Hospital histology laboratories prepare tissue overnight: fixative, alcohols and clearing solvent replace its water, and molten paraffin then replaces the solvent. They need a floor-standing automatic tissue processor with reagent bottles. It is loaded in the evening and runs unattended. Staff should not breathe solvent vapour, mop up a leaking container or hold the machine open while loading. After a fault it must alert the laboratory and leave the tissue reachable.

It stands indoors at 15 to 30 °C and handles formalin, ethanol, xylene and paraffin. It must accept the laboratory's 230 V, 16 A lead with a C19 connector, an RJ45 network lead and a 30 mm extract hose.

| Need | Target or limit |
|---|---|
| Output | 400 a year |
| Width × depth × height | at most 700 × 800 × 1,500 mm |
| Height at which cassettes go in | at most 1,200 mm |
| Empty mass | at most 160 kg |
| Load per run | at least 180 cassettes of 40 × 28 × 6 mm |
| Reagents kept ready | at least 11, plus three changes of wax |
| Full reagent container | at most 5 kg |
| Pressure around the tissue | 35 kPa above and below atmosphere |
| Wax | held at 60 °C, molten within 6 h from cold |
| Hand force in routine work | at most 60 N |
| Leak caught inside | one full reagent container |
| Stability | 10° slope, IEC 61010-1 |
| Works cost | at most €7,000 each, €90,000 for tooling |

---

**Move the fluid, not the tissue**

Pressure and vacuum must act around the tissue at every step. If baskets travelled between pots, every pot would need a pressure-tight lid. I use one sealed, heated chamber, the retort, and bring each fluid to it by air pressure. The farthest lift, from the lower bottles to the upper fill level, is about 0.9 m. That takes 9 kPa, well inside the 35 kPa asked.

I design for 40 kPa, with a relief valve at 45 kPa. The seal encloses about 33,300 mm², so the lid sees 33,300 × 0.045 = 1,500 N.

**A stack that stays within reach**

Bottles stand at the bottom, the wax oven above them and the retort on top. The retort's rim is at 1,040 mm.

| Choice | Taken | Alternative | Why it loses |
|---|---|---|---|
| Cassettes | two baskets of 100, stacked | one layer of 180 | twice the cassette area of two layers of 90, so nearly twice the lid load |
| Bottles | two rows of seven | three shorter rows | another 260 mm row lifts the rim to 1,300 mm, above the limit |
| Reagent selection | one rotary valve | a solenoid valve for each reagent | at least 11 coils and leads to buy and wire, against the cost aim |
| Large covers | cast polyurethane | injection moulded | tools for metre-high parts would take too much of the tooling money |

The retort is 190 × 150 × 165 mm inside. Covering both baskets takes at most 190 × 150 × 119 mm = 3.4 L, which sets the bottle size. A bottle holds about 3.6 L to its upper mark and weighs about 4.3 kg full.

Seven 69 mm bottles at 73 mm pitch span 507 mm; the walls stand 514 mm apart. Thirteen bottles hold reagents and the fourteenth takes condensate.

**Bottles that plug in**

Each bottle slides onto a socket at the back. Liquid passes through the connector's tip and air between its two O-rings. The connector sits 51 mm above the highest fill mark, so a level bottle can be pulled without draining.

The tray below holds 288 × 575 × 31.8 mm = 5.3 L. Made 10 mm shallower, it would hold 3.6 L, one bottle and no more, and spill on any sloping floor. The depth leaves 25 mm between its finger lip and the floor.

**Selecting one reagent in thirteen**

A stepper turns an alumina disc on a fixed one. Its channel joins the centre port to one of 13 ports on a 46 mm radius. A spring presses the discs together with about 105 N: 10 N/mm × 10.6 mm. A relief groove limits the pressurised area to about 1,080 mm², or 49 N at 45 kPa.

**Wax must never meet a cold pipe**

Wax would set in the rotary valve, so it has its own heated manifold behind the oven. The drain pipe down to it is only 90 mm long. Reagents enter the manifold at one end and leave at the other, flushing the three wax valves on the way.

Three pull-out baths hold about 3.7 L each. Melting 10 kg at roughly 300 kJ/kg takes 3 MJ. The 450 W mat needs 1.9 h for that, before losses. An aluminium plate spreads its heat under the baths.

**Closing the lid with one hand**

A hollow 7 mm FKM cord is squeezed 1.7 mm, or 24%. I estimate its reaction at 260 N. A quarter-turn lever drives a cross pin over two lead-ins and along two ramps, which together draw the lid down 2.9 mm at the latch. The ramps are flattest where the seal pushes hardest, about 1.4 mm per radian.

The latch holds about 140 N of seal force, and hinge friction adds 15 N while the lid is drawn down. With friction of 0.5 at 19.5 mm radius and a 96 mm lever, the hand gives (140 + 15) × (1.4 + 9.8) / 96 = 18 N. With drag in the shaft's bush I allow 25 N.

Under pressure the latch carries 1,500 × 158/298 + 140 = 940 N, or 470 N on each end of the 5 mm pin. Acting 8.8 mm from the shaft, this bends the tubular pin to about 390 MPa, its slot ignored. Hence spring steel. The pin then rests on flat land, so pressure does not turn the lever. A sensor and a solenoid lock guard the lid.

Friction washers in the hinge hold the lid open against 5 N m of weight. Single disc springs, pressing with 1,010 N, would give about 6 N m; a margin of 1 N m is too little above fingers. So each hinge has four discs, nested in two pairs, which press with about 1,500 N and give about 9 N m. The hinge nuts are then adjusted with a spring balance until the lid takes 45 N to lift at the lever, 325 mm from the hinge. That sets the friction to 45 × 0.325 − 5 = 9.6 N m and the margin to 4.6 N m, or 4.6 / 0.298 = 15 N at the latch.

**Keeping solvent away from the mains**

A full-height wall separates the retort from the mains bay, and leads cross it in grommets. A fan draws vapour from behind the retort through a carbon filter to a 30 mm spigot. Without current the air valve vents the retort and a spring withdraws the lid's lock. The controller has two relay outputs for the laboratory's alarm.

**Materials and processes at 400 a year**

| Pieces | Material | Process | What it asks of the shape |
|---|---|---|---|
| Frame, side panels | steel DC01 | laser-cut, deburred, bent, powder-coated | holes clear of bends, pressed-in nuts |
| Rear panel | steel DC01 | turret punched | louvre clear of holes |
| Cheeks, top covers, flap | polyurethane | cast, painted | few undercuts, thick walls |
| Front cover | PET | cut, bent hot | one thickness |
| Retort, baths, baskets | stainless 316 | laser-cut, deburred, bent; retort and baths welded | access for the torch |
| Lid plate, wax manifold | aluminium 6061 | milled, drilled, anodised | round inside corners |
| Valve discs | alumina | pressed, fired, lapped | no threads |
| Port block, socket rails | acetal | turned or sawn, then machined | straight bores |
| Bottles, 5,600 | HDPE | blow moulded | round corners |
| Caps and connectors, 5,600 each | PP, HDPE | injection moulded | draft, even walls |
| Flat gaskets | FKM, foam | steel-rule die | one thickness |

Bought: castors, pump, motors, solenoid valves, sensors, heaters, power supply, display, inlet and switch.

**Order of assembly**

1. Weld the frame; fit castors, filter box and rotary valve.
2. Slide in the oven with its manifold, then the bottle sockets and shelves.
3. Lower the retort. Its flange holes let it float 2 mm until the drain pipe is made up.
4. Hang the lid and set its hinge nuts; fit pump, electronics and connector panel.
5. Add screen, baths, panels and the remaining covers, then tray and bottles.

**Check against the brief**

| Target | Verdict |
|---|---|
| 400 a year | not shown: that is about eight machines a week, for which casting, welding and assembly hours must be worked out; the large covers need only light casting tools |
| Size | met with the flap shut: 605 over the screw caps, 704 over the cord holders, 1,334 mm to the top of the screen, about 1,480 mm as the lid swings open with its lever forward; 700 × 800 × 1,500 mm is allowed |
| Loading height | met: 1,040 mm, at most 1,200 mm allowed |
| Mass | to be tested by weighing; four 80 kg castors suit 160 kg plus about 60 kg of fluids |
| Cassettes | met: 200 for the 180 asked |
| Reagents and wax | met: 13 and three, where 11 and three are needed |
| Full container | met: about 4.3 kg, under the 5 kg limit |
| ±35 kPa | to be tested, with lid and latch at 45 kPa |
| Wax | to be tested; 1.9 h without losses |
| Room and fluids | to be tested: melting from 15 °C, the mains bay's heat at 30 °C, and the HDPE bottles by soaking, as xylene swells them |
| Hand force | to be tested: lid set to 45 N; lever up to 25 N and bottle up to 50 N estimated |
| Leak | missed on a floor that is level or falls to the front: the shelves have no front lip, so a spill can run over their edge and drip about 10 mm ahead of the tray; the tray's front must move 25 mm forward, to stand ahead of shelves and bottles. As it is only 290 mm wide under 513 mm shelves, a gutter along the lower shelf's front must also lead the outer drips into it. Its depth suffices: 3.6 L in a 5.3 L tray leaves 10 mm of wall above the liquid, enough for a floor that falls 20 mm over the tray's 575 mm, or 2° |
| Slope | to be tested; sideways, a centre of mass 1,000 mm high shifts 176 mm and the wheels stand at least 196 mm out; front to back, the sum is still to be done with lid and flap open and bottles and baths drawn out |
| Mains, network, extract | met: C20 inlet, RJ45, 30 mm spigot |
| Vapour, alarm, access after a fault | to be tested |
| Lid stays open | to be tested, also with worn washers; 9.6 N m of friction against 5 N m of weight leaves 4.6 N m |
| Cost | not costed; cast covers, bent sheet and the single selector valve serve it, but parts, labour and moulds must be priced against €7,000 and €90,000 before release |

Trade-offs I accept for now:

- A stiffer seal than estimated could raise the lever force to about 40 N.
- Hinge friction leaves the lid slightly high, so the user presses the lever down, with about 4.6 / 0.325 = 14 N, before turning it.
- The bottle's pull is uncertain; the O-rings alone may need far less than 50 N.
- Shelves and oven have only 0.5 mm of play at each side, and their screws are tight to reach.

Laser-cut edges can cut hands. Wherever hands reach, in use or in service, the drawings call for these edges to be deburred and rounded to a radius of at least 0.2 mm, at some extra labour. That includes baskets, sieve, baths, shelves, dividers and drip tray.

design.py (build123d, millimetres) builds the pieces and their assembly, and ends with product, the parts list, where each made piece names the folder of its shop programs. Its other words: bodies: what moves as one, the first standing still; joins: how the copies of a body hold; joints: a tree, each at 0 in the pose drawn; stops: copies that meet at the end of a range; followers: pushed along until they touch; springs: their two ends; order: each copy with the way it comes from, and how far; show: about six seconds of the product at work; carries: the load of its use; yearly: how many are made in a year; spec: the ratings, loads, sizes and flows of such a product; harnesses: wires and cables with their ends, holds and runs, cut to length. Part 1 of 4:

FILE: design.py
"""Enclosed floor-standing tissue processor: one heated retort, 14 bottles, 3 paraffin baths."""
import math
from functools import cache

from build123d import *


# Sheet and plate gauges. Edges within reach of hands are deburred and rounded, radius 0.2 or more
THIN, PANEL_T, SHELF_T, FRAME_T, RETORT_T, HEAVY_T, PORT_T, PLATE_T = 0.76, 1.21, 1.52, 1.9, 2.66, 3.04, 6.35, 9.53
G18, G18_PITCH = 9.73, 0.907  # G1/8 pipe thread
CLINCH3, CLINCH4, CLINCH5, STUD_HOLE, STANDOFF_HOLE = 4.2, 5.4, 6.4, 4, 4.2  # holes of self-clinching nuts M3 to M5, studs M4 and standoffs M3
TUBE_D, BORE = 8, 6  # liquid and air lines
PLUG_L, PLUG_THREAD, PLUG_HOLE = 12, 13.5, 17  # gallery plugs M8 x 1: length, depths tapped and drilled

# Cabinet. Frame sheets and covers share one origin: on the floor, under the middle of the front.
OUTER, SKIN, CHEEK_IN, COVER, INNER = 300, 290, 282, 280, 257  # half widths
LINING, WALL_OUT, SLIDE_IN = SKIN - PANEL_T, INNER + FRAME_T, INNER - 0.5  # shelves and oven slide in between the coated walls
FRONT, REAR, HEM = 50, 643, 65
BACK = REAR - PANEL_T  # outer face of the connector panel
BASE_Z, MID_Z, RIM_Z, HOOD_Z, SEAM_Z = 70, 785, 1040, 1047, 1005
RUBBER_T, RUBBER_GAP, SPONGE_T, SPONGE_GAP, SPONGE_R = 1, 0.8, 3, 2.1, 3  # flat gaskets, free and squeezed; corner radius
BASE_TOP, MID_UNDER, DECK_Z = BASE_Z + HEAVY_T, MID_Z - FRAME_T, RIM_Z - PLATE_T - RUBBER_GAP
DECK_UNDER, DECK_Y, HOOD_Y = DECK_Z - FRAME_T, 156, 528
CHEEK_FRONT = [(46, 66), (12, 247), (-4, 400), (-9, 535), (-4, 670), (14, 786), (45, 886), (81, 962), (125, 1025), (180, 1069), (244, 1092), (327, 1103), (420, 1107), (507, 1108)]
CHEEK_BACK = [(529, 1040), (519, 998), (491, 965), (427, 936), (352, 914), (287, 888), (226, 838), (173, 767), (134, 680), (109, 560), (99, 420), (94, 247), (91, 66)]
FLAP_ARC = [(-3, 634), (6, 725), (23, 811)]
GLOSS_ARC, GLOSS_T, RIB_T = [(24, 814), (70, 935), (150, 1044)], 4, 10
TOP_CURVE = [(154, 1049), (182, 1067), (245, 1089), (327, 1100), (420, 1104), (525, 1105)]
SHELL, SHELL_RIM, RECESS_Y = 6, 1045, 222
CHEEK_SCREWS, CHEEK_SEAT, CHEEK_WASHER = [(62, 96), (169, 953)], 295.2, (15, 5.3, 1)
CHEEK_BOSS = (80, 610)  # steadies the cheek at the pivot of the flap
RIB_X, RIB_STUD, RIB_SCREW_Z = 268, (138, 945), 804  # the front cover hangs on two studs and is screwed behind the flap
PANEL_SCREWS = [(274, z) for z in (130, 410, 690, 970)]
CASTORS = [(x, y) for y in (100, 587) for x in (-218, 218)]  # swivelled forward, the front pedals stand 16 out from under the rail
WHEEL_R, TRAIL, CASTOR_HOLE = 30, 22, 10.5
TRAY_W, TRAY_H, TRAY_Y, TRAY_Z = 290, 33, 60, 29
TRAY_L, RUNNER_L = 575, 555  # the tray reaches under the plumbing and holds one bottle

# Bottle rack
SHELVES, PITCH = (366, 106), 73
STATIONS = [(PITCH * k, z) for z in SHELVES for k in range(-3, 4)]
RAIL_SCREWS = [(x, 82) for x in (-245, -145, 145, 245)]
SHELF_SCREWS = [(y, SHELVES[0] - 12) for y in (110, 410)]
BOTTLE_W, BOTTLE_Y, BOTTLE_WALL, SHOULDER, SLOPE = 69, 42, 2.5, 168, 14.5
BOTTLE_L, BOTTLE_H, SPOUT_Z, SPOUT_D, HOSE_SEAT, VENT_FACE = 400, 187, 200, 25, 12, 19
DOME, CARRY = (50, 40, 230), (120, 16)  # the connector's dome: width, length of its top, height; the carrying handle: span, diameter
LINER_T, LINER_GAP = 1.7, 1.2  # the cap's seal, free and squeezed
NECK_D, NECK_Y, NECK_TOP, NECK_PITCH, CAP_D, CAP_H, CAP_WALL = 50, 35, 212.5, 3, 58, 26, 2.5
MOUTH_D = 40  # bored clear of the wall, which follows the blown thread
BULK_Y = BOTTLE_Y + BOTTLE_L + 3
SOCKET_Y, SOCKET_BAR, VENT_X, VENT_Y = BULK_Y + FRAME_T, (494, 45, 40), 2.5 * PITCH, 17.5
SOCKET_BORES = [(30, 21), (14, 34)]  # diameter and depth of the vent and liquid seats
SOCKET_SCREWS, VENT_D, VENT_L = [(-1.5 * PITCH, 12), (1.5 * PITCH, -12)], 7, SOCKET_BAR[0] / 2 + 3 * PITCH
LEAD_IN, LEAD_ANGLE, RING_ROOM = 2.5, 30, 2.2  # the sliding O-rings, 2.5 thick, are squeezed 12%

# Paraffin oven
OVEN_Z, OVEN_TOP, OVEN_W, OVEN_LIP, OVEN_BACK = 657, 773, 241.5, 44, 364
OVEN_SCREWS = [(y, OVEN_Z - 13) for y in (90, 320)]
GUARD_Z, HEAT_PLATE = OVEN_Z - 23, (440, 286, PORT_T)
GUARD_SCREWS = [(y, GUARD_Z - 11) for y in (130, 400)]
BATH_X, BATH_W, BATH_L, BATH_H, BATH_Y, PIPE_Z = (-162, 0, 162), 155, 272, 112, 86, 98
BATH_STOP_X, BATH_STOP, SHOULDER_SCREW = 50, (20, 35), (5.5, 2.5)  # beside the middle of each bath; width and drop; diameter and length
STOP_WASHER = 9, 4.3, 0.8  # ISO 7089: seats the screw's shoulder over the clinch nut's hole, so that the stop swings free
MANIFOLD, MANIFOLD_X, MANIFOLD_D, MANIFOLD_H = (0, OVEN_BACK + FRAME_T, OVEN_Z + PIPE_Z), (-180, 225), 50, 40
PIPE_SEAT, VALVE_SEAT, GALLERY_Y, REAGENT_X, REAGENT_Y = 14, 22, 28, 202, 12
MANIFOLD_SCREWS, MANIFOLD_HEATERS, MANIFOLD_PROBE = [(-81, 11), (81, 11)], [(-81, -12), (115, -12)], (40, -12)
OVEN_PROBE, PROBE_HOLE = (81, HEAT_PLATE[1] / 2, PORT_T / 2), (10, 13)  # in the heat plate's rear edge; depths of thread and hole
MAT_T, FOAM_T, BATH_GUIDE = 1.5, 8, (5, 280, 10)
OVEN_LAGGING, MANIFOLD_FOAM = (476, 240, FOAM_T), 4
PIPE_BORE, PIPE_CHAMFER, GLAND, CARTRIDGE = 11.2, 0.7, (15.6, 4.7), (6.1, 30)
FLAP_BACK, CATCH_Z, DAMPER, DAMPER_FLATS = 43.5, 797, (16, 30), 6
FLAP_HEEL = (OVEN_Z - FLAP_ARC[0][1] + FLAP_BACK - OVEN_LIP) / 2  # open, the flap stops on the oven's lip and lies flush with its floor
FLAP_PIVOT = FLAP_BACK - FLAP_HEEL, OVEN_Z - FLAP_HEEL
LINER_SCREWS = [(x, z) for x in (-266, 266) for z in (672, 796)]

# Retort, about the middle of its mouth
RETORT = (-140, 340, RIM_Z)
RET_X, RET_Y, RET_DEEP = 95, 75, 165
RET_OUT, RET_UNDER = RET_Y + RETORT_T, -RET_DEEP - RETORT_T
FLANGE_X, FLANGE_Y, DECK_OPENING = 122, (-179, 180), (208, 182, 3)
FLANGE_SCREWS = [(x, y) for x in (-105, 105) for y in (-140, 150)]
FLANGE_HOLE, FLANGE_WASHER = 8, (12, 4.3, 1)  # the retort floats 2 each way until its drain pipe is made up
DRAIN_AT = BATH_X[0] - RETORT[0], MANIFOLD[1] + GALLERY_Y - RETORT[1]  # over the first valve chamber
LEVELS = [(-42, -98), (-42, -46), (-19, -34)]  # one basket, two baskets, overfill
MAT_Z = 5 - RET_DEEP, LEVELS[0][1] - 6  # the heater lies wholly under the lowest level
RETORT_LAGGING = 150, MAT_Z[1] - MAT_Z[0], FOAM_T
AIR_PORTS, RETORT_PROBE = [(4, -25), (32, -25), (60, -25)], (0, -140)  # pressure sensor, relief valve, air line
POSTS, POST_D, POST_H = [(x, y) for x in (-70, 70) for y in (-50, 50)], 8, 19
DRAIN_CUP = (36, 12, 16, 8.1)  # diameter, length, mouth, bore
SUMP = 30, 20
BASKET_X, BASKET_Y, BASKET_H, BASKET_PITCH, BASKET_EAR, BASKET_COVER_X = 80, 63, 43, 53, RET_X - 0.5, 74
BAIL_Z, BAIL_R, BAIL_D, BAIL_EYE, BAIL_REST = 37, 52, 3, 5.5, 15  # height of the pivots, reach, wire, eye, and degrees above level when folded
BAR_L, BAR_W, STIRRER_H, CARRIER_H, CARRIER_SCREW_Z, STIR_Z = 70, 16, 10, 12, 5, -196
MAGNET_SEAT, MAGNET_R, GLUE_GAP = (10.2, 5), 26, 0.1
NEMA17 = [(x, y) for x in (-15.5, 15.5) for y in (-15.5, 15.5)]

# Lid and latch, about the same origin
LID_GAP, LID_OPEN, LATCH_Y, LOCK, LOCK_SLOT, STOP_R = 1, 105, -140, (45, -162), 10, 16.5
LATCH_CUP, CUP_BORE, CUP_SCREWS = (60, 60, 16), (54, 11), [(-24, 24), (24, -24), (-24, -24), (24, 24)]
LID_SENSOR = -17, -4  # about the latch: it sees the end of the cross pin only when the lid is down and the lever home
LID_RISE = 0.55  # degrees: unlatched, the lid stands so far open on its gasket
LID_TOP, LID_SWING = LID_GAP + PLATE_T, LID_OPEN - LID_RISE
LID_OUTLINE = [(-122, 130), (-122, -108), (-25, -108), (-25, -160), (25, -160), (25, -108), (122, -108), (122, 130)]
SEAL, GROOVE_W, GROOVE_DEEP = (206, 166, 20), 8.6, 4.3  # centre line of the groove: length, width, corner radius
LID_SCREWS, LID_SINK = [(x, y) for x in (-110, 110) for y in (-97, 115)], (10.5, 4)
CORD, CORD_WALL = 7, 1.25  # hollow gasket, squeezed by a quarter
BUSH_D, CROSS_D, RAMP_MOUTH = 18, 5, (9.5, 9.5, 44)  # lead-in at the keyhole: run, rise and width
RAMP = [(10, 0), (30, 0.5), (50, 1.15), (75, 2.4)]  # lever angle and rise: flattest where the gasket presses most
RAMP_RADII, RAMP_CORNER = (6, 24), 3
CLIP_GROOVE = (11.5, 1.1, -10.7)  # for a circlip DIN 471: diameter, width, lower edge
ARM_X, ARM_SCREWS_Y = 55, (-98, 100, 120)
ARM_SCREWS = [(x, y) for x in (-ARM_X, ARM_X) for y in ARM_SCREWS_Y]
HINGE_Y, HINGE_Z, PIVOT_HOLE, WASHER_T, DISC_H, DISCS = 158, 36, 8.1, 1.6, 0.98, 4  # the discs are nested in two pairs; each takes up a quarter of their height
LUG_X = ARM_X + PLATE_T + WASHER_T
LID_STOP = tuple(Vector(HINGE_Y, HINGE_Z) + Vector(13, 14).rotate(Axis.Z, -LID_OPEN))[:2]  # past the lid's balance
CROSS_Z = -LID_TOP - PLATE_T - CROSS_D / 2  # the latch pin lies against the underside of the flange
SENSOR_GAP = LID_GAP + 0.5  # under the latch pin, which sinks with the lid under vacuum
SENSOR_REACH = LATCH_CUP[2] + RUBBER_GAP - CROSS_D - SENSOR_GAP
TOP_SCREWS = [(x, y) for x in (40, 235) for y in (260, 490)]

# Rotary valve, about the underside of the middle deck
VALVE, PORT_R = (0, 560, MID_UNDER), 46
PORTS = [(PORT_R * math.sin(k * math.tau / 13), -PORT_R * math.cos(k * math.tau / 13)) for k in range(13)] + [(0, 0)]
VALVE_D, RING_H, BLOCK_H, STATOR_D, STATOR_H, ROTOR_D, ROTOR_H, STATOR_SEAT = 140, 50, 20, 115, 8, 106, 12, 8.1
VALVE_SCREWS = [(x, y) for x in (-45, 45) for y in (-45, 45)]
GEARBOX_SCREWS = [(x, y) for x in (-10, 10) for y in (-10, 10)]
ROTOR_Z, HUB_Z, HUB_T, DRIVE_R, SHAFT_L = STATOR_SEAT - RING_H, -3, 8, 18, 20
STATOR_BORE, ROTOR_BORE, HUB_SHAFT = STATOR_D + 0.2, ROTOR_D + 2, 8
PORT_GLAND, PORT_DEEP, DOWEL, DOWEL_DEEP = (11.8, 1.45), 12, (0, 24), 12
SPRING_D, SPRING_WIRE, SPRING_FREE, SPRING_L = 25, 2.5, 29.5, HUB_Z - HUB_T - ROTOR_Z - ROTOR_H

# On the middle deck
PUMP, AIR_VALVE, SUPPLY, COMPUTER, BOARD = (-175, 478), (-85, 545), (195, 402), (184, 590), (140, 225)
RELAYS = [(62, 420), (114, 420)]
PUMP_FEET, AIR_FEET, RELAY_FEET, COMPUTER_FEET = [(-48, -22), (48, 22)], [(0, -26), (0, 26)], [(0, -23.8), (0, 23.8)], [(22, -35), (22, 25)]
SUPPLY_FEET = [(x, y) for x in (-38.5, 38.5) for y in (-58.5, 58.5)]
BOARD_SIZE, BOARD_Z = (150, 170, 1.6), MID_UNDER + 8
BOARD_FEET = [(x, y) for x in (-69, 69) for y in (-79, 0, 79)] + [(0, 79)]
DECK_EARTHS, PANEL_EARTH = [(112, 548), (-215, 250), (-75, 620), (235, 520), (195, 515)], (0, 860)
GROMMETS, SPLASH_X = [(-190, 590), (-40, 462), (85, 497)], 25.5
FILTER_X, FILTER_Z, FILTER_L, FILTER_FAN, CABLE_WAY = 116, 979, 44, (116, 561), (182, 595)
FILTER_FACE, FILTER_MOUTH, FILTER_HALF, FILTER_Y = (96, 36), (84, 24), 50.2, 522
BAFFLE_Y = REAR - FILTER_L - 2 * SPONGE_GAP
FILTER_SCREWS = [(FILTER_X + s * 65, FILTER_FAN[1] - s * 17) for s in (-1, 1)]
WALL_GROMMETS = {"lid": (135, 850), "sensors": (180, 870), "air": (262, 850), "oven": (330, 840), "mat": (470, 890), "vent": (560, FILTER_Z)}

# Rear connections, x and z
GRILLE, SMALL_FAN, INLET, SWITCH, DATA, LAN = (125, 880), (48, 877), (109, 818), (146, 816), (184, 830), (225, 900)
FUSES, ALARMS = [(75, 805), (47, 805)], [(189, 916), (189, 883)]
LOUVRE, LOUVRE_SIZE = (93, 937), (155, 14, 5)  # the hood has the straight slope of the turret tool
WINDOWS = [(SMALL_FAN, 45, 45, 4), (INLET, 35, 54, 5), (SWITCH, 28, 35, 2), (DATA, 23, 40, 1), (LAN, 19, 24, 1), ((FILTER_X, FILTER_Z), 98, 38, 1)]
GRILLE_RADII, GRILLE_SLOT, GRILLE_WEB = (19, 25, 31), 4, 3  # nibbled slots end round
REAR_SCREWS = [(71, 770), (20, 955), (-100, 1036), (100, 1036)]
PLATE_SCREWS = [(-240, 770), (-10, 770), (-60, 1016), (60, 1016)]
EXHAUST_SCREWS, SPIGOT = [(57, FILTER_Z), (242, FILTER_Z)], (30, 27, 28)
HOLDERS, HOLDER_PITCH = [(-200, 1018), (200, 1018)], 30
HOLDER_SCREWS = [(x + s * HOLDER_PITCH, z) for x, z in HOLDERS for s in (-1, 1)]
FAN_FEET, SMALL_FAN_FEET, INLET_FEET = [(-25, -25), (25, 25)], [(-16, 16), (16, -16)], [(0, -21), (0, 21)]

# Inside the mains switch, each pole has a sprung plunger that snaps over the ridge of its blade
ROCKER_Z, THROW, POLES = 1.1, 16, (-5.5, 5.5)
STEM_D, STEM_L, STEM_BORE, PLUNGER_D, PLUNGER_R = 5, 11, 3, 2.9, 1
RIDGE_DEEP, RIDGE_SLOPE, BLADE_W, BLADE_T = 13, 30, 6, 0.6  # the ridge lies under the rocker's pivot
CLICK_D, CLICK_WIRE, CLICK_COILS, CLICK_FREE, CLICK_L = 2.8, 0.35, 8, 8, 6  # the plunger's spring, free and fitted
PLUNGER_REACH = (RIDGE_DEEP * math.cos(math.radians(RIDGE_SLOPE)) - PLUNGER_R) / math.cos(math.radians(RIDGE_SLOPE + THROW / 2)) + PLUNGER_R
POLE_HALF = Vector(STEM_D / 2, -STEM_L).rotate(Axis.Z, THROW / 2).X  # the ends of each pole's chamber stop the stem
RIDGE_H = POLE_HALF * math.tan(math.radians(RIDGE_SLOPE))
STEMS = [Location((0, y, ROCKER_Z), (0, 180 - THROW / 2, 0)) for y in POLES]

# Screen
SCREEN_W, SCREEN_H, SCREEN_BACK, PICTURE = 283, 217, 44, (212, 160)
POST, POST_SIZE, POST_WALL, POST_L = (141, 597), (120, 70), 2, 64
POST_TOP = HOOD_Z + 2 * HEAVY_T + POST_L
POST_FEET = [(x, y) for x in (-70, 70) for y in (-24, 24)]
SCREEN = Location((POST[0], 537, 1121), (-11, 0, 0))
SCREEN_SCREWS = [(x, z) for x in (-28, 28) for z in (74, 112)]

X, Y, Z = Vector(1, 0, 0), Vector(0, 1, 0), Vector(0, 0, 1)
CUT, SIDES = Mode.SUBTRACT, (-1, 1)


# ---------------------------------------------------------------- Features, each made in the open BuildPart
def on_x(x, points):
    return [(x, y, z) for y, z in points]


def on_y(y, points):
    return [(x, y, z) for x, z in points]


def on_z(z, points):
    return [(x, y, z) for x, y in points]


def about(centre, points):
    return [(centre[0] + u, centre[1] + v) for u, v in points]


def block(xs, ys, zs, mode=Mode.ADD):
    with Locations((sum(xs) / 2, sum(ys) / 2, sum(zs) / 2)):
        Box(*(abs(b - a) for a, b in (xs, ys, zs)), mode=mode)


def pegs(points, way, d, length, mode=Mode.ADD):
    with Locations(*[Plane(p, z_dir=way).location for p in points]):
        Cylinder(d / 2, length, align=(Align.CENTER, Align.CENTER, Align.MIN), mode=mode)


def holes(points, way, d, depth):
    pegs(points, way, d, depth, CUT)


def drillings(points, way, d, depth):
    """Blind holes that end in the drill's point."""
    holes(points, way, d, depth)
    with Locations(*[Plane(Vector(p) + depth * way, z_dir=way).location for p in points]):
        Cone(d / 2, 0, 0.3 * d, align=(Align.CENTER, Align.CENTER, Align.MIN), mode=CUT)


def prism(plane, outline, depth, radius=0, mode=Mode.ADD):
    with BuildSketch(plane) as section:
        Polygon(*outline, align=None)
        if radius:
            fillet(section.vertices(), radius)
    extrude(section.sketch, depth, dir=plane.z_dir, mode=mode)


def pad(plane, centres, w, h, radius, depth, mode=Mode.ADD):
    with BuildSketch(plane) as section:
        with Locations(*centres):
            RectangleRounded(w, h, radius)
    extrude(section.sketch, depth, mode=mode)


def turned(profile, mode=Mode.ADD):
    """Revolves (radius, z) corners about Z."""
    with BuildSketch(Plane.XZ) as section:
        Polygon(*profile, align=None)
    revolve(section.sketch, Axis.Z, mode=mode)


def hexagon(flats, z, height, mode=Mode.ADD):
    with BuildSketch(Plane.XY.offset(z)) as section:
        RegularPolygon(flats / 2, 6, major_radius=False)
    extrude(section.sketch, height, mode=mode)


def flange(start, end, inward, up, height, t):
    """A square bend of inside radius t on the outer corner line start-end, and its leg. The sheet ends 2 t inward of that line."""
    plane = Plane(start, x_dir=inward, z_dir=inward.cross(up))
    with BuildSketch(plane) as section:
        with Locations((2 * t, 2 * t)):
            Circle(2 * t)
            Circle(t, mode=CUT)
        Rectangle(2 * t, 2 * t, align=Align.MIN, mode=Mode.INTERSECT)
        if height > 2 * t:
            with Locations((0, 2 * t)):
                Rectangle(t, height - 2 * t, align=Align.MIN)
    run = Vector(end) - Vector(start)
    extrude(section.sketch, run.length, dir=run.normalized())


def pan(xs, ys, z, up, t, sides=0, front=0, back=0):
    """A level sheet with its outer face at z, and flanges of the given heights toward up. Corners are closed, with a relief at the root."""
    x0, x1 = xs[0] + 2 * t * bool(sides), xs[1] - 2 * t * bool(sides)
    y0, y1 = ys[0] + 2 * t * bool(front), ys[1] - 2 * t * bool(back)
    relief, leg = max(t / 2, 0.6) * bool(sides), z + up.Z * 2.5 * t
    block((x0, x1), (y0, y1), (z, z + up.Z * t))
    for x, inward in zip(xs, (X, -X) if sides else ()):
        flange((x, y0 + relief * bool(front), z), (x, y1 - relief * bool(back), z), inward, up, sides, t)
        if front or back:
            block((x, x + inward.X * t), (ys[0] + (t + 0.5) * bool(front), ys[1] - (t + 0.5) * bool(back)), (leg, z + up.Z * sides))
    for y, inward, height in zip(ys, (Y, -Y), (front, back)):
        if height:
            flange((x0 + relief, y, z), (x1 - relief, y, z), inward, up, height, t)
        if height and sides:
            block(xs, (y, y + inward.Y * t), (leg, z + up.Z * height))


def bent(points, radius, d, bore=0):
    with BuildLine() as path:
        FilletPolyline(*points, radius=radius)
    with BuildSketch(Plane(points[0], z_dir=Vector(points[1]) - Vector(points[0]))) as section:
        Circle(d / 2)
        if bore:
            Circle(bore / 2, mode=CUT)
    sweep(section.sketch, path.wire())


def side(x):
    return Plane.YZ.offset(x)


def facing(y):
    """Coordinates x and z; extrudes toward the front."""
    return Plane.XZ.offset(-y)


def level(z):
    return Plane.XY.offset(z)


def sleeve(d, bore, length):
    with BuildPart() as piece:
        pegs([(0, 0, 0)], Z, d, length)
        if bore:
            holes([(0, 0, 0)], Z, bore, length)
    return piece.part


def slab(length, width, t):
    with BuildPart() as piece:
        Box(length, width, t, align=(Align.CENTER, Align.CENTER, Align.MIN))
    return piece.part


# ---------------------------------------------------------------- Welded frame
def make_base():
    with BuildPart() as base:
        pan((-LINING, LINING), (60, 626), BASE_Z, Z, HEAVY_T, sides=42)
        pan((3 - INNER, INNER - 3), (FRONT, 60), BASE_Z, Z, HEAVY_T, front=28)
        pan((3 - INNER, INNER - 3), (626, 636), BASE_Z, Z, HEAVY_T, back=20)
        for s in SIDES:
            block((s * LINING, s * (LINING - HEAVY_T)), (52, 60), (85, BASE_Z + 42))
            holes(on_x(s * LINING, CHEEK_SCREWS[:1]), -s * X, CLINCH5, HEAVY_T)
        holes(on_y(FRONT, RAIL_SCREWS), Y, CLINCH4, HEAVY_T)
        holes(on_z(BASE_Z, CASTORS), Z, CASTOR_HOLE, HEAVY_T)
        pad(level(BASE_Z), [(0, 250), (0, 540)], 200, 60, 10, HEAVY_T, CUT)  # spills of rack and plumbing fall through to the drip tray
    return base.part


def make_castor_pad():
    with BuildPart() as plate:
        pad(Plane.XY, [(0, 25)], 73, 80, 5, PORT_T)
        holes([(0, 0, 0)], Z, CASTOR_HOLE, PORT_T)
    return plate.part


def make_right_wall():
    front, rear = FRONT + 2 * FRAME_T, BACK - PANEL_T
    back = rear - 2 * FRAME_T
    with BuildPart() as wall:
        prism(side(INNER), [(front, HEM), (59, HEM), (59, BASE_TOP), (back, BASE_TOP), (back, 1000), (633, 1000), (633, DECK_UNDER),
                            (160, DECK_UNDER), (160, 1010), (57, 850), (57, 812), (front, 812)], FRAME_T)
        flange((INNER, FRONT, HEM), (INNER, FRONT, 812), Y, X, 24.5, FRAME_T)
        flange((INNER, rear, BASE_TOP), (INNER, rear, 1000), -Y, X, 26, FRAME_T)
        holes(on_x(INNER, SHELF_SCREWS + OVEN_SCREWS + GUARD_SCREWS), X, CLINCH4, FRAME_T)
        holes(on_x(INNER, [RIB_STUD]), X, STUD_HOLE, FRAME_T)
        holes([(RIB_X, FRONT, RIB_SCREW_Z)], Y, 4, FRAME_T)
        holes(on_x(INNER, [CHEEK_BOSS]), X, 5, FRAME_T)
        holes(on_x(INNER, [(63, z + 206) for z in SHELVES]), X, 7, FRAME_T)
        holes(on_y(rear, PANEL_SCREWS), -Y, CLINCH4, FRAME_T)
    return wall.part


def make_left_wall():
    return make_right_wall().mirror(Plane.YZ)


def make_bulkhead():
    with BuildPart() as bulkhead:
        block((2 * FRAME_T - INNER, INNER - 2 * FRAME_T), (BULK_Y, SOCKET_Y), (BASE_TOP, GUARD_Z))
        for s in SIDES:
            flange((s * INNER, BULK_Y, BASE_TOP), (s * INNER, BULK_Y, GUARD_Z), -s * X, Y, 22, FRAME_T)
        holes([(x, BULK_Y, z + SPOUT_Z) for x, z in STATIONS], Y, 32, FRAME_T)
        for z in SHELVES:
            holes(on_y(BULK_Y, about((0, z + SPOUT_Z), SOCKET_SCREWS)), Y, 5.5, FRAME_T)
    return bulkhead.part


UNIT_SCREWS = about(PUMP, PUMP_FEET) + about(AIR_VALVE, AIR_FEET) + about(COMPUTER, COMPUTER_FEET) + [p for r in RELAYS for p in about(r, RELAY_FEET)]


def make_middle_deck():
    edge, rear = INNER - 3 * FRAME_T, BACK - FRAME_T
    with BuildPart() as deck:
        pan((-INNER, INNER), (FRONT, rear - 2 * FRAME_T), MID_UNDER, Z, FRAME_T, sides=22, front=25)
        flange((-edge, rear, MID_Z), (edge, rear, MID_Z), -Y, -Z, 24, FRAME_T)
        holes(on_z(MID_Z, UNIT_SCREWS), -Z, CLINCH4, FRAME_T)
        holes(on_z(MID_Z, about(SUPPLY, SUPPLY_FEET) + about(VALVE, GEARBOX_SCREWS)), -Z, 3.4, FRAME_T)
        holes(on_z(MID_Z, about(BOARD, BOARD_FEET)), -Z, STANDOFF_HOLE, FRAME_T)
        holes(on_z(MID_Z, about(VALVE, VALVE_SCREWS)), -Z, 5.5, FRAME_T)
        holes(on_z(MID_Z, DECK_EARTHS), -Z, STUD_HOLE, FRAME_T)
        holes([VALVE], Z, 20.2, FRAME_T)
        holes(on_z(MID_Z, GROMMETS + about(RETORT, [DRAIN_AT])), -Z, 40, FRAME_T)
        holes([(0, FRONT, CATCH_Z), *STOP_PIVOTS], Y, CLINCH4, FRAME_T)
        holes(on_y(rear, PLATE_SCREWS[:2] + REAR_SCREWS[:1]), -Y, CLINCH4, FRAME_T)
    return deck.part


def make_splash_wall():
    """Seam-welded to both decks, from the front cover to the connector panel: it shuts the mains bay off from the retort."""
    front, rear = FRONT + 2 * FRAME_T, BACK - FRAME_T - 0.5
    with BuildPart() as wall:
        prism(side(SPLASH_X), [(front, MID_Z), (rear, MID_Z), (rear, 1003), (636, 1003), (636, DECK_UNDER), (146, DECK_UNDER), (78, 935),
                               (front - FRAME_T, 878), (front - FRAME_T, MID_Z + FRAME_T)], PANEL_T)
        holes(on_x(SPLASH_X, WALL_GROMMETS.values()), X, 20, PANEL_T)
    return wall.part


def make_top_deck():
    rear = BACK - FRAME_T
    with BuildPart() as deck:
        pan((-LINING, LINING), (DECK_Y + 2 * FRAME_T, 520), DECK_Z, -Z, FRAME_T, sides=92)
        block((1, COVER), (DECK_Y, DECK_Y + 2 * FRAME_T), (DECK_UNDER, DECK_Z))
        flange((-COVER, DECK_Y, DECK_UNDER), (-1, DECK_Y, DECK_UNDER), Y, Z, 14, FRAME_T)  # keeps drips on the deck
        block((-COVER, COVER), (520, 633), (DECK_UNDER, DECK_Z))
        pan((2 - INNER, INNER - 2), (633, rear), DECK_Z, -Z, FRAME_T, back=26)
        pad(level(DECK_Z), about(RETORT, [(2, 0)]), *DECK_OPENING, -FRAME_T, CUT)
        pad(level(DECK_Z), about(RETORT, [(13, LATCH_Y)]), 92, 68, 3, -FRAME_T, CUT)
        holes(on_z(DECK_Z, about(RETORT, FLANGE_SCREWS) + FILTER_SCREWS), -Z, CLINCH4, FRAME_T)
        holes(on_z(DECK_Z, about(FILTER_FAN, FAN_FEET)), -Z, STUD_HOLE, FRAME_T)
        holes(on_z(DECK_Z, TOP_SCREWS), -Z, 4.5, FRAME_T)
        holes(on_z(DECK_Z, [FILTER_FAN]), -Z, 56, FRAME_T)
        holes(on_z(DECK_Z, [CABLE_WAY]), -Z, 20, FRAME_T)
        holes(on_y(rear, PLATE_SCREWS[2:] + HOLDER_SCREWS), -Y, CLINCH4, FRAME_T)
        for s in SIDES:
            holes(on_x(s * LINING, CHEEK_SCREWS[1:]), -s * X, CLINCH5, FRAME_T)
    return deck.part


def make_hood():
    with BuildPart() as hood:
        pan((-SKIN, SKIN), (HOOD_Y, BACK), HOOD_Z, -Z, FRAME_T, sides=HOOD_Z - SEAM_Z - 1, front=HOOD_Z - DECK_Z, back=17.5)
        block((-245, -35), (HOOD_Y, HOOD_Y + 7), (DECK_Z, HOOD_Z), CUT)  # vapour is drawn in behind the retort
        holes(on_z(HOOD_Z, about(POST, POST_FEET)), -Z, CLINCH4, FRAME_T)
        holes(on_z(HOOD_Z, [CABLE_WAY]), -Z, 20, FRAME_T)
        holes(on_y(BACK, REAR_SCREWS[2:]), -Y, CLINCH4, FRAME_T)
    return hood.part


BOX_FLOOR, BOX_TOP = FILTER_Z - FILTER_FACE[1] / 2, DECK_UNDER - SPONGE_GAP


def make_filter_box():
    """A plain channel; front and baffle are seam-welded into it, and a gasket seals it to the deck."""
    with BuildPart() as box:
        pan((FILTER_X - FILTER_HALF, FILTER_X + FILTER_HALF), (FILTER_Y, 632), BOX_FLOOR - FRAME_T, Z, FRAME_T, sides=BOX_TOP - BOX_FLOOR + FRAME_T)
        holes(on_x(FILTER_X - FILTER_HALF, [WALL_GROMMETS["vent"]]), X, 10, FRAME_T)
    return box.part


def filter_wall(y):
    with BuildSketch(facing(y)) as outline:
        with Locations((FILTER_X, BOX_FLOOR)):
            Rectangle(2 * (FILTER_HALF - FRAME_T), BOX_TOP - BOX_FLOOR, align=(Align.CENTER, Align.MIN))
        fillet(outline.vertices().group_by(Axis.Y)[0], FRAME_T)
    extrude(outline.sketch, FRAME_T)


def make_filter_front():
    with BuildPart() as front:
        filter_wall(FILTER_Y + FRAME_T)
        holes([(FILTER_X, FILTER_Y, DECK_UNDER - 12)], Y, 10, FRAME_T)
    return front.part


def make_filter_baffle():
    """Its window, sealed to the cartridge, is the only way out of the box."""
    with BuildPart() as baffle:
        filter_wall(BAFFLE_Y)
        pad(facing(BAFFLE_Y), [(FILTER_X, FILTER_Z)], *FILTER_MOUTH, 3, FRAME_T, CUT)
    return baffle.part


def make_filter_roof():
    """With the channel it guides the cartridge onto its gasket."""
    return slab(2 * (FILTER_HALF - FRAME_T), 30, FRAME_T)


def make_filter_lug():
    with BuildPart() as lug:
        block((2 * FRAME_T, 21), (-16, 16), (-FRAME_T, 0))
        flange((0, -16, 0), (0, 16, 0), X, -Z, 20, FRAME_T)
        holes([(FILTER_SCREWS[1][0] - FILTER_X - FILTER_HALF, 0, 0)], -Z, 4.5, FRAME_T)
    return lug.part


def sponge_frame(outside, inside):
    with BuildPart() as gasket:
        pad(Plane.XY, [(0, 0)], *outside, SPONGE_R, SPONGE_T)
        pad(Plane.XY, [(0, 0)], *inside, SPONGE_R, SPONGE_T, CUT)
    return gasket.part


def make_filter_gasket():
    return sponge_frame(FILTER_FACE, FILTER_MOUTH)


BOX_GASKET = (2 * FILTER_HALF, BAFFLE_Y - FILTER_Y + 4), (2 * FILTER_HALF - 12, BAFFLE_Y - FILTER_Y - 7)


def make_box_gasket():
    return sponge_frame(*BOX_GASKET)


def make_tray_runner():
    drop, half = BASE_Z - TRAY_Z + SHELF_T, RUNNER_L / 2
    with BuildPart() as runner:
        block((2 * SHELF_T, 18), (-half, half), (-SHELF_T, 0))
        flange((0, -half, 0), (0, half, 0), X, -Z, drop - 2 * SHELF_T, SHELF_T)
        flange((SHELF_T, -half, -drop), (SHELF_T, half, -drop), Z, -X, 16, SHELF_T)
    return runner.part


# ---------------------------------------------------------------- Panels and covers
def make_right_panel():
    back = BACK - 2 * PANEL_T
    with BuildPart() as panel:
        prism(side(LINING), [(52, HEM), (back, HEM), (back, SEAM_Z), (DECK_Y, SEAM_Z), (52, 850)], PANEL_T)
        flange((SKIN, BACK, HEM), (SKIN, BACK, SEAM_Z), -Y, -X, 26, PANEL_T)
        holes(on_x(LINING, CHEEK_SCREWS), X, 5.5, PANEL_T)
        holes(on_x(LINING, [CHEEK_BOSS]), X, 18, PANEL_T)
        holes(on_y(BACK, PANEL_SCREWS), -Y, 4.5, PANEL_T)
    return panel.part


def make_left_panel():
    return make_right_panel().mirror(Plane.YZ)


def louvre(drop, mode):
    """The hood of the louvre, or, drop lower, the room under it."""
    (x, z), (l, w, h) = LOUVRE, LOUVRE_SIZE
    foot = REAR - drop
    with BuildPart() as form:
        prism(side(x - l / 2), [(foot, z - w / 2), (foot + h, z - w / 2), (foot, z + w / 2)], l)
        prism(level(z - w / 2), [(x - l / 2, foot), (x + l / 2, foot), (x + l / 2 - h, foot + h), (x - l / 2 + h, foot + h)], w, mode=Mode.INTERSECT)
    add(form.part, mode=mode)


def slot_gap(r):
    """Degrees from a spoke to the centre of a slot's end."""
    return math.degrees((GRILLE_SLOT + GRILLE_WEB) / 2 / r)


def grille():
    with BuildSketch(Plane((GRILLE[0], REAR, GRILLE[1]), x_dir=X, z_dir=-Y)) as slots:
        for r in GRILLE_RADII:
            with PolarLocations(0, 4):
                SlotArc(Edge.make_circle(r, start_angle=slot_gap(r), end_angle=90 - slot_gap(r)), GRILLE_SLOT)
    extrude(slots.sketch, PANEL_T, mode=CUT)


REAR_HOLES = [(s * x, z) for x, z in PANEL_SCREWS for s in SIDES] + REAR_SCREWS
REAR_BORES = [(4.5, REAR_HOLES + EXHAUST_SCREWS + HOLDER_SCREWS), (9, PLATE_SCREWS), (25, FUSES + ALARMS)]
REAR_SHEET = SKIN - 2, HEM, HOOD_Z - 2  # half width, lower and upper edge


def make_rear_panel():
    half, low, high = REAR_SHEET
    with BuildPart() as panel:
        block((-half, half), (BACK, REAR), (low, high))
        louvre(0, Mode.ADD)
        louvre(PANEL_T, CUT)
        for centre, w, h, r in WINDOWS:
            pad(facing(REAR), [centre], w, h, r, PANEL_T, CUT)
        grille()
        for d, points in REAR_BORES:
            holes(on_y(BACK, points), Y, d, PANEL_T)
    return panel.part


def make_connector_panel():
    with BuildPart() as panel:
        pad(facing(BACK), [(0, 894)], 2 * INNER - 4, 266, 3, FRAME_T)
        for centre, w, h in ((INLET, 25, 33), (SWITCH, 22, 28.7), (DATA, 19, 36), (LAN, 15, 20), ((FILTER_X, FILTER_Z), 98, 38)):
            pad(facing(BACK), [centre], w, h, 0.3, FRAME_T, CUT)
        pad(facing(BACK), [(-125, 895)], 210, 190, 10, FRAME_T, CUT)  # service opening to the pump
        with BuildSketch(Plane((SMALL_FAN[0], BACK, SMALL_FAN[1]), x_dir=X, z_dir=-Y)) as sectors:
            Circle(19)
            Circle(10, mode=CUT)
            with PolarLocations(15, 3):
                Rectangle(20, 4, mode=CUT)
            fillet(sectors.vertices(), 1.5)
        extrude(amount=FRAME_T, mode=CUT)
        holes(on_y(BACK, [GRILLE]), -Y, 62, FRAME_T)
        holes(on_y(BACK, FUSES + ALARMS), -Y, 16.2, FRAME_T)
        holes(on_y(BACK, about(GRILLE, FAN_FEET) + [PANEL_EARTH]), -Y, STUD_HOLE, FRAME_T)
        holes(on_y(BACK, EXHAUST_SCREWS + REAR_SCREWS[1:2]), -Y, CLINCH4, FRAME_T)
        holes(on_y(BACK, about(INLET, INLET_FEET)), -Y, CLINCH3, FRAME_T)
        holes(on_y(BACK, about(SMALL_FAN, SMALL_FAN_FEET)), -Y, 3.8, FRAME_T)
        holes(on_y(BACK, PLATE_SCREWS + HOLDER_SCREWS + REAR_SCREWS[:1]), -Y, 4.5, FRAME_T)
    return panel.part


def make_filter_cover():
    with BuildPart() as cover:
        pad(facing(REAR), [(149, FILTER_Z - 3)], 202, 50, 4, -PANEL_T)
        holes([(FILTER_X, REAR, FILTER_Z)], Y, 27, PANEL_T)
        holes(on_y(REAR, EXHAUST_SCREWS), Y, 4.5, PANEL_T)
    return cover.part


def make_exhaust_spigot():
    return sleeve(*SPIGOT)


def make_cord_holder():  # half round in plan
    with BuildPart() as holder:
        with BuildSketch(Plane.XZ) as section:
            with BuildLine():
                Polyline((52, 10), (52, 14), (30, 16), (0, 16), (0, -16), (30, -16), (52, -14), (52, -10), (41, -6))
                ThreePointArc((41, -6), (37, 0), (41, 6))
                Line((41, 6), (52, 10))
            make_face()
            fillet(section.vertices().group_by(Axis.X)[-1], 1.8)
        revolve(axis=Axis.Z, revolution_arc=180)
        holes([(s * HOLDER_PITCH, 0, 0) for s in SIDES], Y, 4.5, 9)
        holes([(s * HOLDER_PITCH, 9, 0) for s in SIDES], Y, 9, 40)
    return holder.part


@cache
def make_right_cheek():
    with BuildPart() as cheek:
        with BuildSketch(side(CHEEK_IN)) as outline:
            with BuildLine():
                Spline(*CHEEK_FRONT, tangents=((-0.25, 1), (1, 0)), tangent_scalars=(1, 1))
                RadiusArc(CHEEK_FRONT[-1], (529, 1086), 22)
                Line((529, 1086), CHEEK_BACK[0])
                Spline(*CHEEK_BACK, tangents=((0, -1), (0, -1)), tangent_scalars=(1, 1))
                Line(CHEEK_BACK[-1], CHEEK_FRONT[0])
            make_face()
            fillet(outline.vertices().group_by(Axis.Y)[0], 5)
        extrude(amount=OUTER - CHEEK_IN, dir=X)
        fillet(cheek.faces().sort_by(Axis.X)[-1].edges(), 3)
        # The rebate takes the side panel, the deck and the hood.
        prism(side(CHEEK_IN), [(51, 60), (540, 60), (540, HOOD_Z + 1), (526, HOOD_Z + 1), (526, 1032), (154, 1032), (154, 1006), (51, 851)], SKIN - CHEEK_IN, mode=CUT)
        holes(on_x(SKIN + 3, CHEEK_SCREWS), X, 20, 10)
        pegs(on_x(SKIN, CHEEK_SCREWS), X, 12, CHEEK_SEAT - SKIN)
        holes(on_x(SKIN, CHEEK_SCREWS), X, 6.5, 10)
        with BuildSketch(side(SKIN)), Locations(CHEEK_BOSS):
            Circle(8)
        extrude(amount=WALL_OUT - SKIN, taper=1.5)
        holes(on_x(WALL_OUT, [CHEEK_BOSS]), X, 3.4, 16)
        with BuildSketch(side(CHEEK_IN)), Locations(FLAP_PIVOT):  # keys the damper's shaft
            Circle(4.1)
            Rectangle(DAMPER_FLATS + 0.2, 10, mode=Mode.INTERSECT)
        extrude(amount=12, mode=CUT)
    return cheek.part


def make_left_cheek():
    return make_right_cheek().mirror(Plane.YZ)


def make_cheek_cap():
    """The bead in its skirt snaps behind the screw's washer."""
    with BuildPart() as cap:
        turned([(0, 2.5), (16.4, 2.5), (16.5, 0), (8.9, 0), (8.7, -6.6), (7.7, -6.6), (7.15, -5.6), (7.15, -5.2), (7.53, -4.8), (7.45, 0.3), (0, 0.3)])
        fillet(cap.edges().sort_by(Axis.Z)[-1], 1.5)
    return cap.part


def gloss_inside():
    return Edge.make_three_point_arc(*GLOSS_ARC).arc_center, Edge.make_three_point_arc(*GLOSS_ARC).radius - GLOSS_T


def make_front_cover():
    centre, r = gloss_inside()
    inside = [centre + (Vector(p) - centre).normalized() * r for p in GLOSS_ARC]
    with BuildPart() as cover:
        with BuildSketch(Plane.YZ):
            with BuildLine():
                ThreePointArc(*GLOSS_ARC)
                ThreePointArc(*inside)
                Line(GLOSS_ARC[0], inside[0])
                Line(GLOSS_ARC[2], inside[2])
            make_face()
        extrude(amount=COVER, both=True)
    return cover.part


def rib_blank():
    (centre, r), foot = gloss_inside(), FRONT + FRAME_T
    with BuildPart() as rib:
        with BuildSketch(Plane.YZ):
            Polygon((0, 824), (foot, 824), (foot, 796), (72, 796), (76, 824), (153, 950), (153, 1024), (0, 1024), align=None)
            with Locations(centre):
                Circle(r, mode=Mode.INTERSECT)
            SlotCenterPoint((RIB_STUD[0], RIB_STUD[1] - 20), RIB_STUD, STUD_HOLE + 0.4, mode=CUT)
        extrude(amount=RIB_T / 2, both=True)
    return rib.part


RIB_PILOT = [(0, FRONT + FRAME_T, RIB_SCREW_Z)], Y, 2.8, 14


def make_cover_rib():
    with BuildPart() as rib:
        add(rib_blank())
        drillings(*RIB_PILOT)
    return rib.part


def top_form(xs, ys, foot, inset, mode=Mode.ADD):
    """What lies under the curve of the work top, inset from it, between the given faces."""
    curve = Edge.make_spline([Vector(p) for p in TOP_CURVE])
    points = [curve @ (k / 16) + (curve % (k / 16)).cross(Z) * inset for k in range(17)]
    with BuildPart() as form:
        with BuildSketch(side(xs[0])):
            with BuildLine():
                Spline(*points)
                Polyline(points[-1], (points[-1].X, 1000), (points[0].X, 1000), points[0])
            make_face()
        extrude(amount=xs[1] - xs[0], dir=X)
        block((-OUTER, OUTER), ys, (foot, 1200), Mode.INTERSECT)
    if mode != Mode.PRIVATE:
        add(form.part, mode=mode)
    return form.part

def make_lid_cover():
    middle, screws = RETORT[0], on_z(RIM_Z + LID_TOP, about(RETORT, LID_SCREWS))
    with BuildPart() as room:
        top_form((SHELL - COVER, -2 - SHELL), (168, 525 - SHELL), 1030, SHELL)
        pad(level(1030), [(middle + 4, RECESS_Y - 60)], 216, 130, 35, 90, CUT)
        holes(screws, Z, 12, 70)
    with BuildPart() as cover:
        top_form((-COVER, -2), (100, 600), SHELL_RIM, 0)
        fillet(cover.edges().filter_by(GeomType.BSPLINE), 3)
        add(room.part, mode=CUT)
        pad(level(1030), [(middle + 4, RECESS_Y - 60)], 206, 120, 30, 90, CUT)  # recess for the lever
        block((SHELL - COVER, -2 - SHELL), (510, 530), (1030, 1062), CUT)  # the rear wall clears flange and hinge
        block((middle - 102, middle + 102), (510, 530), (1030, 1098), CUT)
        block((middle - 32, middle + 32), (RECESS_Y - 1, RECESS_Y + 8), (1030, RIM_Z + LID_TOP + 0.5), CUT)
        block((middle - 104, middle), (RECESS_Y - 22, RECESS_Y + 8), (1030, SHELL_RIM + 15), CUT)  # the lid's metal shows in this slot beside the lever
        holes(screws, Z, 3.4, 14)
    return cover.part


def make_top_cover():
    with BuildPart() as room:
        top_form((2 + SHELL, COVER - SHELL), (162, 525 - SHELL), 1020, SHELL + 1)
        holes(on_z(DECK_Z, TOP_SCREWS), Z, 12, 90)
    with BuildPart() as step:
        pad(level(1020), [(96, RECESS_Y - 60)], 280, 120, 30, 90)
        top_form((-50, COVER), (100, 600), 1010, 2.5, CUT)
        block((-50, COVER), (90, 230), (1010, SHELL_RIM + 1), CUT)
    with BuildPart() as cover:
        top_form((2, COVER), (100, 600), DECK_Z, 0)
        fillet(cover.edges().filter_by(GeomType.BSPLINE), 2)
        add(room.part, mode=CUT)
        add(step.part, mode=CUT)
        holes(on_z(DECK_Z, TOP_SCREWS), Z, 3.4, 18)
    return cover.part


def flap_form(inset):
    with BuildSketch(Plane.YZ) as section:
        with BuildLine():
            front = ThreePointArc(*[(y + inset, z) for y, z in FLAP_ARC])
            Polyline(front @ 1, (FLAP_BACK, FLAP_ARC[2][1]), (FLAP_BACK, FLAP_ARC[0][1]), front @ 0)
        make_face()
    extrude(section.sketch, COVER - inset, both=True)


def flap_grip(wall):
    with BuildPart() as grip:
        with BuildSketch(facing(36 + wall)) as mouth:
            Polygon((-103 - wall, 792 + wall), (-86 - wall, 755 - wall), (86 + wall, 755 - wall), (103 + wall, 792 + wall), align=None)
            fillet(mouth.vertices().group_by(Axis.Y)[0], 26)
            fillet(mouth.vertices().group_by(Axis.Y)[-1], 3)
        extrude(amount=50)
        fillet(grip.faces().sort_by(Axis.Y)[-1].edges(), 2.5)
    return grip.part


def make_flap():
    seat = FLAP_BACK - PANEL_T
    with BuildPart() as pocket:  # it has no roof: the fingers hook up behind the skin
        add(flap_grip(4))
        block((-92, 92), (-20, 60), (789, 805), CUT)
    with BuildPart() as room:
        flap_form(SHELL)
        block((-OUTER, OUTER), (-20, 60), (662, 805), Mode.INTERSECT)
        add(pocket.part, mode=CUT)
        holes(on_y(FLAP_BACK, LINER_SCREWS), -Y, 20, 50)
    with BuildPart() as flap:
        flap_form(0)
        fillet(flap.edges().filter_by(Axis.X).group_by(Axis.Z)[0].sort_by(Axis.Y)[-1], FLAP_HEEL)
        fillet(flap.edges().filter_by(Axis.X).sort_by(Axis.Y)[:2], 2)
        add(room.part, mode=CUT)
        add(flap_grip(0), mode=CUT)
        block((3 - COVER, COVER - 3), (seat, 50), (658, 808), CUT)  # the liner lies flush
        holes(on_y(seat, LINER_SCREWS), -Y, 2.8, 11)
        for s in SIDES:
            holes(on_x(s * COVER, [FLAP_PIVOT]), -s * X, DAMPER[0] + GLUE_GAP, DAMPER[1])
    return flap.part


def make_flap_liner():
    with BuildPart() as liner:
        pad(facing(FLAP_BACK), [(0, 733)], 2 * COVER - 8, 148, 2, PANEL_T)
        holes(on_y(FLAP_BACK, LINER_SCREWS), -Y, 3.8, PANEL_T)
    return liner.part


# ---------------------------------------------------------------- Screen
def screen_outline(y, depth):
    with BuildSketch(facing(y)) as outline:
        Rectangle(SCREEN_W, SCREEN_H, align=(Align.CENTER, Align.MIN))
        fillet(outline.vertices().group_by(Axis.Y)[-1], 10)
        fillet(outline.vertices().group_by(Axis.Y)[0], 3)
    extrude(outline.sketch, depth)


def make_screen_housing():
    with BuildPart() as housing:
        screen_outline(22, 19)
        fillet(housing.faces().sort_by(Axis.Y)[-1].edges(), 2.5)
        pad(facing(SCREEN_BACK), [(0, 124)], 224, 128, 6, 23)
        fillet(housing.faces().sort_by(Axis.Y)[-1].edges(), 3)
        prism(side(-106), [(22, 186), (SCREEN_BACK - 3, 186), (SCREEN_BACK - 3, 188), (22, 195)], 212)  # the top of the rear box slopes
        pad(facing(18), [(0, SCREEN_H / 2)], SCREEN_W - 16, SCREEN_H - 16, 4, 16, CUT)
        pad(facing(SCREEN_BACK - 4), [(0, 124)], 216, 120, 3, 24, CUT)
        pegs(on_y(SCREEN_BACK - 1, SCREEN_SCREWS), -Y, 11, 18)
        holes(on_y(SCREEN_BACK, SCREEN_SCREWS), -Y, 3.4, 16)
        block((30, 70), (10, SCREEN_BACK - 4), (56, 66), CUT)  # the display's plug stands out of this window
    return housing.part


def make_screen_post():
    with BuildPart() as post:
        pad(Plane.XY, [(0, 0)], *POST_SIZE, 2 * POST_WALL, POST_L)
        pad(Plane.XY, [(0, 0)], *[size - 2 * POST_WALL for size in POST_SIZE], POST_WALL, POST_L, CUT)
    return post.part


def post_plate(screw_hole):
    with BuildPart() as plate:
        pad(Plane.XY, [(0, 0)], 158, POST_SIZE[1] + 4, 3, HEAVY_T)
        holes(on_z(0, POST_FEET), Z, screw_hole, HEAVY_T)
        pad(Plane.XY, [(CABLE_WAY[0] - POST[0] - 2, 0)], 28, 50, 10, HEAVY_T, CUT)
    return plate.part


def make_post_foot():
    return post_plate(4.5)


def make_post_top():
    return post_plate(CLINCH4)


def make_screen_bracket():
    def foot(y):  # where the gusset of the leaning screen meets its level foot
        lean = math.radians(-SCREEN.orientation.X)
        return y, (POST_TOP + HEAVY_T - SCREEN.position.Z + y * math.sin(lean)) / math.cos(lean)

    root = SCREEN_BACK + 2 * FRAME_T
    with BuildPart() as bracket:
        block((2 * FRAME_T - 58, 58 - 2 * FRAME_T), (SCREEN_BACK, SCREEN_BACK + FRAME_T), (64, 128))
        for s in SIDES:
            flange((s * 58, SCREEN_BACK, 64), (s * 58, SCREEN_BACK, 128), -s * X, Y, 0, FRAME_T)
            prism(side(s * 58), [(root, 128), (root, 64), (root + 2, 64), foot(root + 2), foot(90), (root + 7, 128)], -s * FRAME_T)
        holes(on_y(SCREEN_BACK, SCREEN_SCREWS), Y, 4.5, FRAME_T)
    return bracket.part


# ---------------------------------------------------------------- Bottle rack
def shelf(z, rail, sides):
    pan((-SLIDE_IN, SLIDE_IN), (FRONT - SHELF_T, BULK_Y - 0.5), z, -Z, SHELF_T, sides=sides, front=rail, back=20)
    holes([(PITCH * k, 250, z) for k in (-1, 0, 1)], -Z, 20, SHELF_T)  # drains


def make_upper_shelf():
    with BuildPart() as upper:
        shelf(SHELVES[0], 26, 20)
        for s in SIDES:
            holes(on_x(s * SLIDE_IN, SHELF_SCREWS), -s * X, 4.5, SHELF_T)
    return upper.part


def make_lower_shelf():
    with BuildPart() as lower:
        shelf(SHELVES[1], 43, SHELVES[1] - BASE_TOP)
        holes(on_y(FRONT, RAIL_SCREWS), -Y, 4.5, SHELF_T)
    return lower.part


def make_divider():
    with BuildPart() as divider:
        prism(side(-THIN / 2), [(0, 0), (260, 0), (260, 120), (40, 226), (0, 226)], THIN, 2)
    return divider.part


def make_drip_tray():
    with BuildPart() as tray:
        pan((-TRAY_W / 2, TRAY_W / 2), (0, TRAY_L), 0, Z, PANEL_T, sides=TRAY_H)
    return tray.part


def make_tray_end():
    with BuildPart() as end:
        block((-TRAY_W / 2, TRAY_W / 2), (-PANEL_T, 0), (2 * PANEL_T - 4, TRAY_H))
        flange((-TRAY_W / 2, 0, -4), (TRAY_W / 2, 0, -4), Z, -Y, 10, PANEL_T)  # finger lip
    return end.part


def make_tray_back():
    return slab(TRAY_W, PANEL_T, TRAY_H)


@cache
def bottle_form(wall=0):
    """The outside of the bottle, or, wall further in, its room."""
    with BuildPart() as scoop:  # finger hollow on each side of the grip
        with BuildSketch(Plane.XZ):
            with BuildLine():
                ThreePointArc((8 + 1.2 * wall, -72), (29 + wall, 0), (8 + 1.2 * wall, 72))
                Polyline((8 + 1.2 * wall, 72), (0, 72), (0, -72), (8 + 1.2 * wall, -72))
            make_face()
        revolve(axis=Axis.Z)
    back, brow, crown = BOTTLE_L - wall, BOTTLE_L - DOME[1] + 0.4 * wall, DOME[2] - wall
    with BuildPart() as dome:  # lifts the open connector 50 above the highest fill; by the handle the bottle hangs level
        prism(side(wall - DOME[0] / 2), [(brow - 80, crown - 80), (back, crown - 80), (back, crown), (brow, crown)], DOME[0] - 2 * wall)
        fillet(dome.edges(), 7 - wall)
    half, (span, bar) = BOTTLE_W / 2, CARRY
    shoulder, top = SHOULDER - wall / 3, BOTTLE_H - wall
    with BuildPart() as form:
        prism(facing(BOTTLE_L - wall), [(s * x, z) for s in SIDES for x, z in [(half - wall, wall), (half - wall, shoulder), (half - SLOPE - wall / 2, top)][::s]], BOTTLE_L - 2 * wall)
        prism(side(-half), [(wall, shoulder), (SLOPE + wall / 2, top), (wall, top)], BOTTLE_W, mode=CUT)
        fillet(form.edges(), 7 - wall)
        with Locations(Location((46, 16, 80)), Location((-46, 16, 80), (0, 0, 180))):
            add(scoop.part, mode=CUT)
        fillet(form.edges(Select.NEW), 4 - wall)
        with Locations(Location((0, NECK_Y, SHOULDER - 3), (0, 0, 90))):
            Cylinder(NECK_D / 2 - wall, NECK_TOP - wall - SHOULDER + 3, align=(Align.CENTER, Align.CENTER, Align.MIN))
        fillet(form.edges(Select.NEW), 3 + wall)
        add(dome.part)
        bent([(0, BOTTLE_L / 2 + s * span / 2, z) for s in SIDES for z in (DOME[2] - bar / 2, SHOULDER)[::s]], bar, bar - 2 * wall)
        fillet(form.edges(Select.NEW), 3 + wall)
        if not wall:
            pad(facing(0), [(0, 132), (0, 149)], 30, 1.6, 0.7, 0.4)  # lowest and highest fill
    return form.part


def make_bottle():
    with BuildPart() as bottle:
        add(bottle_form())
        add(bottle_form(BOTTLE_WALL), mode=CUT)
        holes([(0, NECK_Y, NECK_TOP)], -Z, MOUTH_D, 5)
        holes([(0, BOTTLE_L, SPOUT_Z)], -Y, SPOUT_D, 5)
    return bottle.part
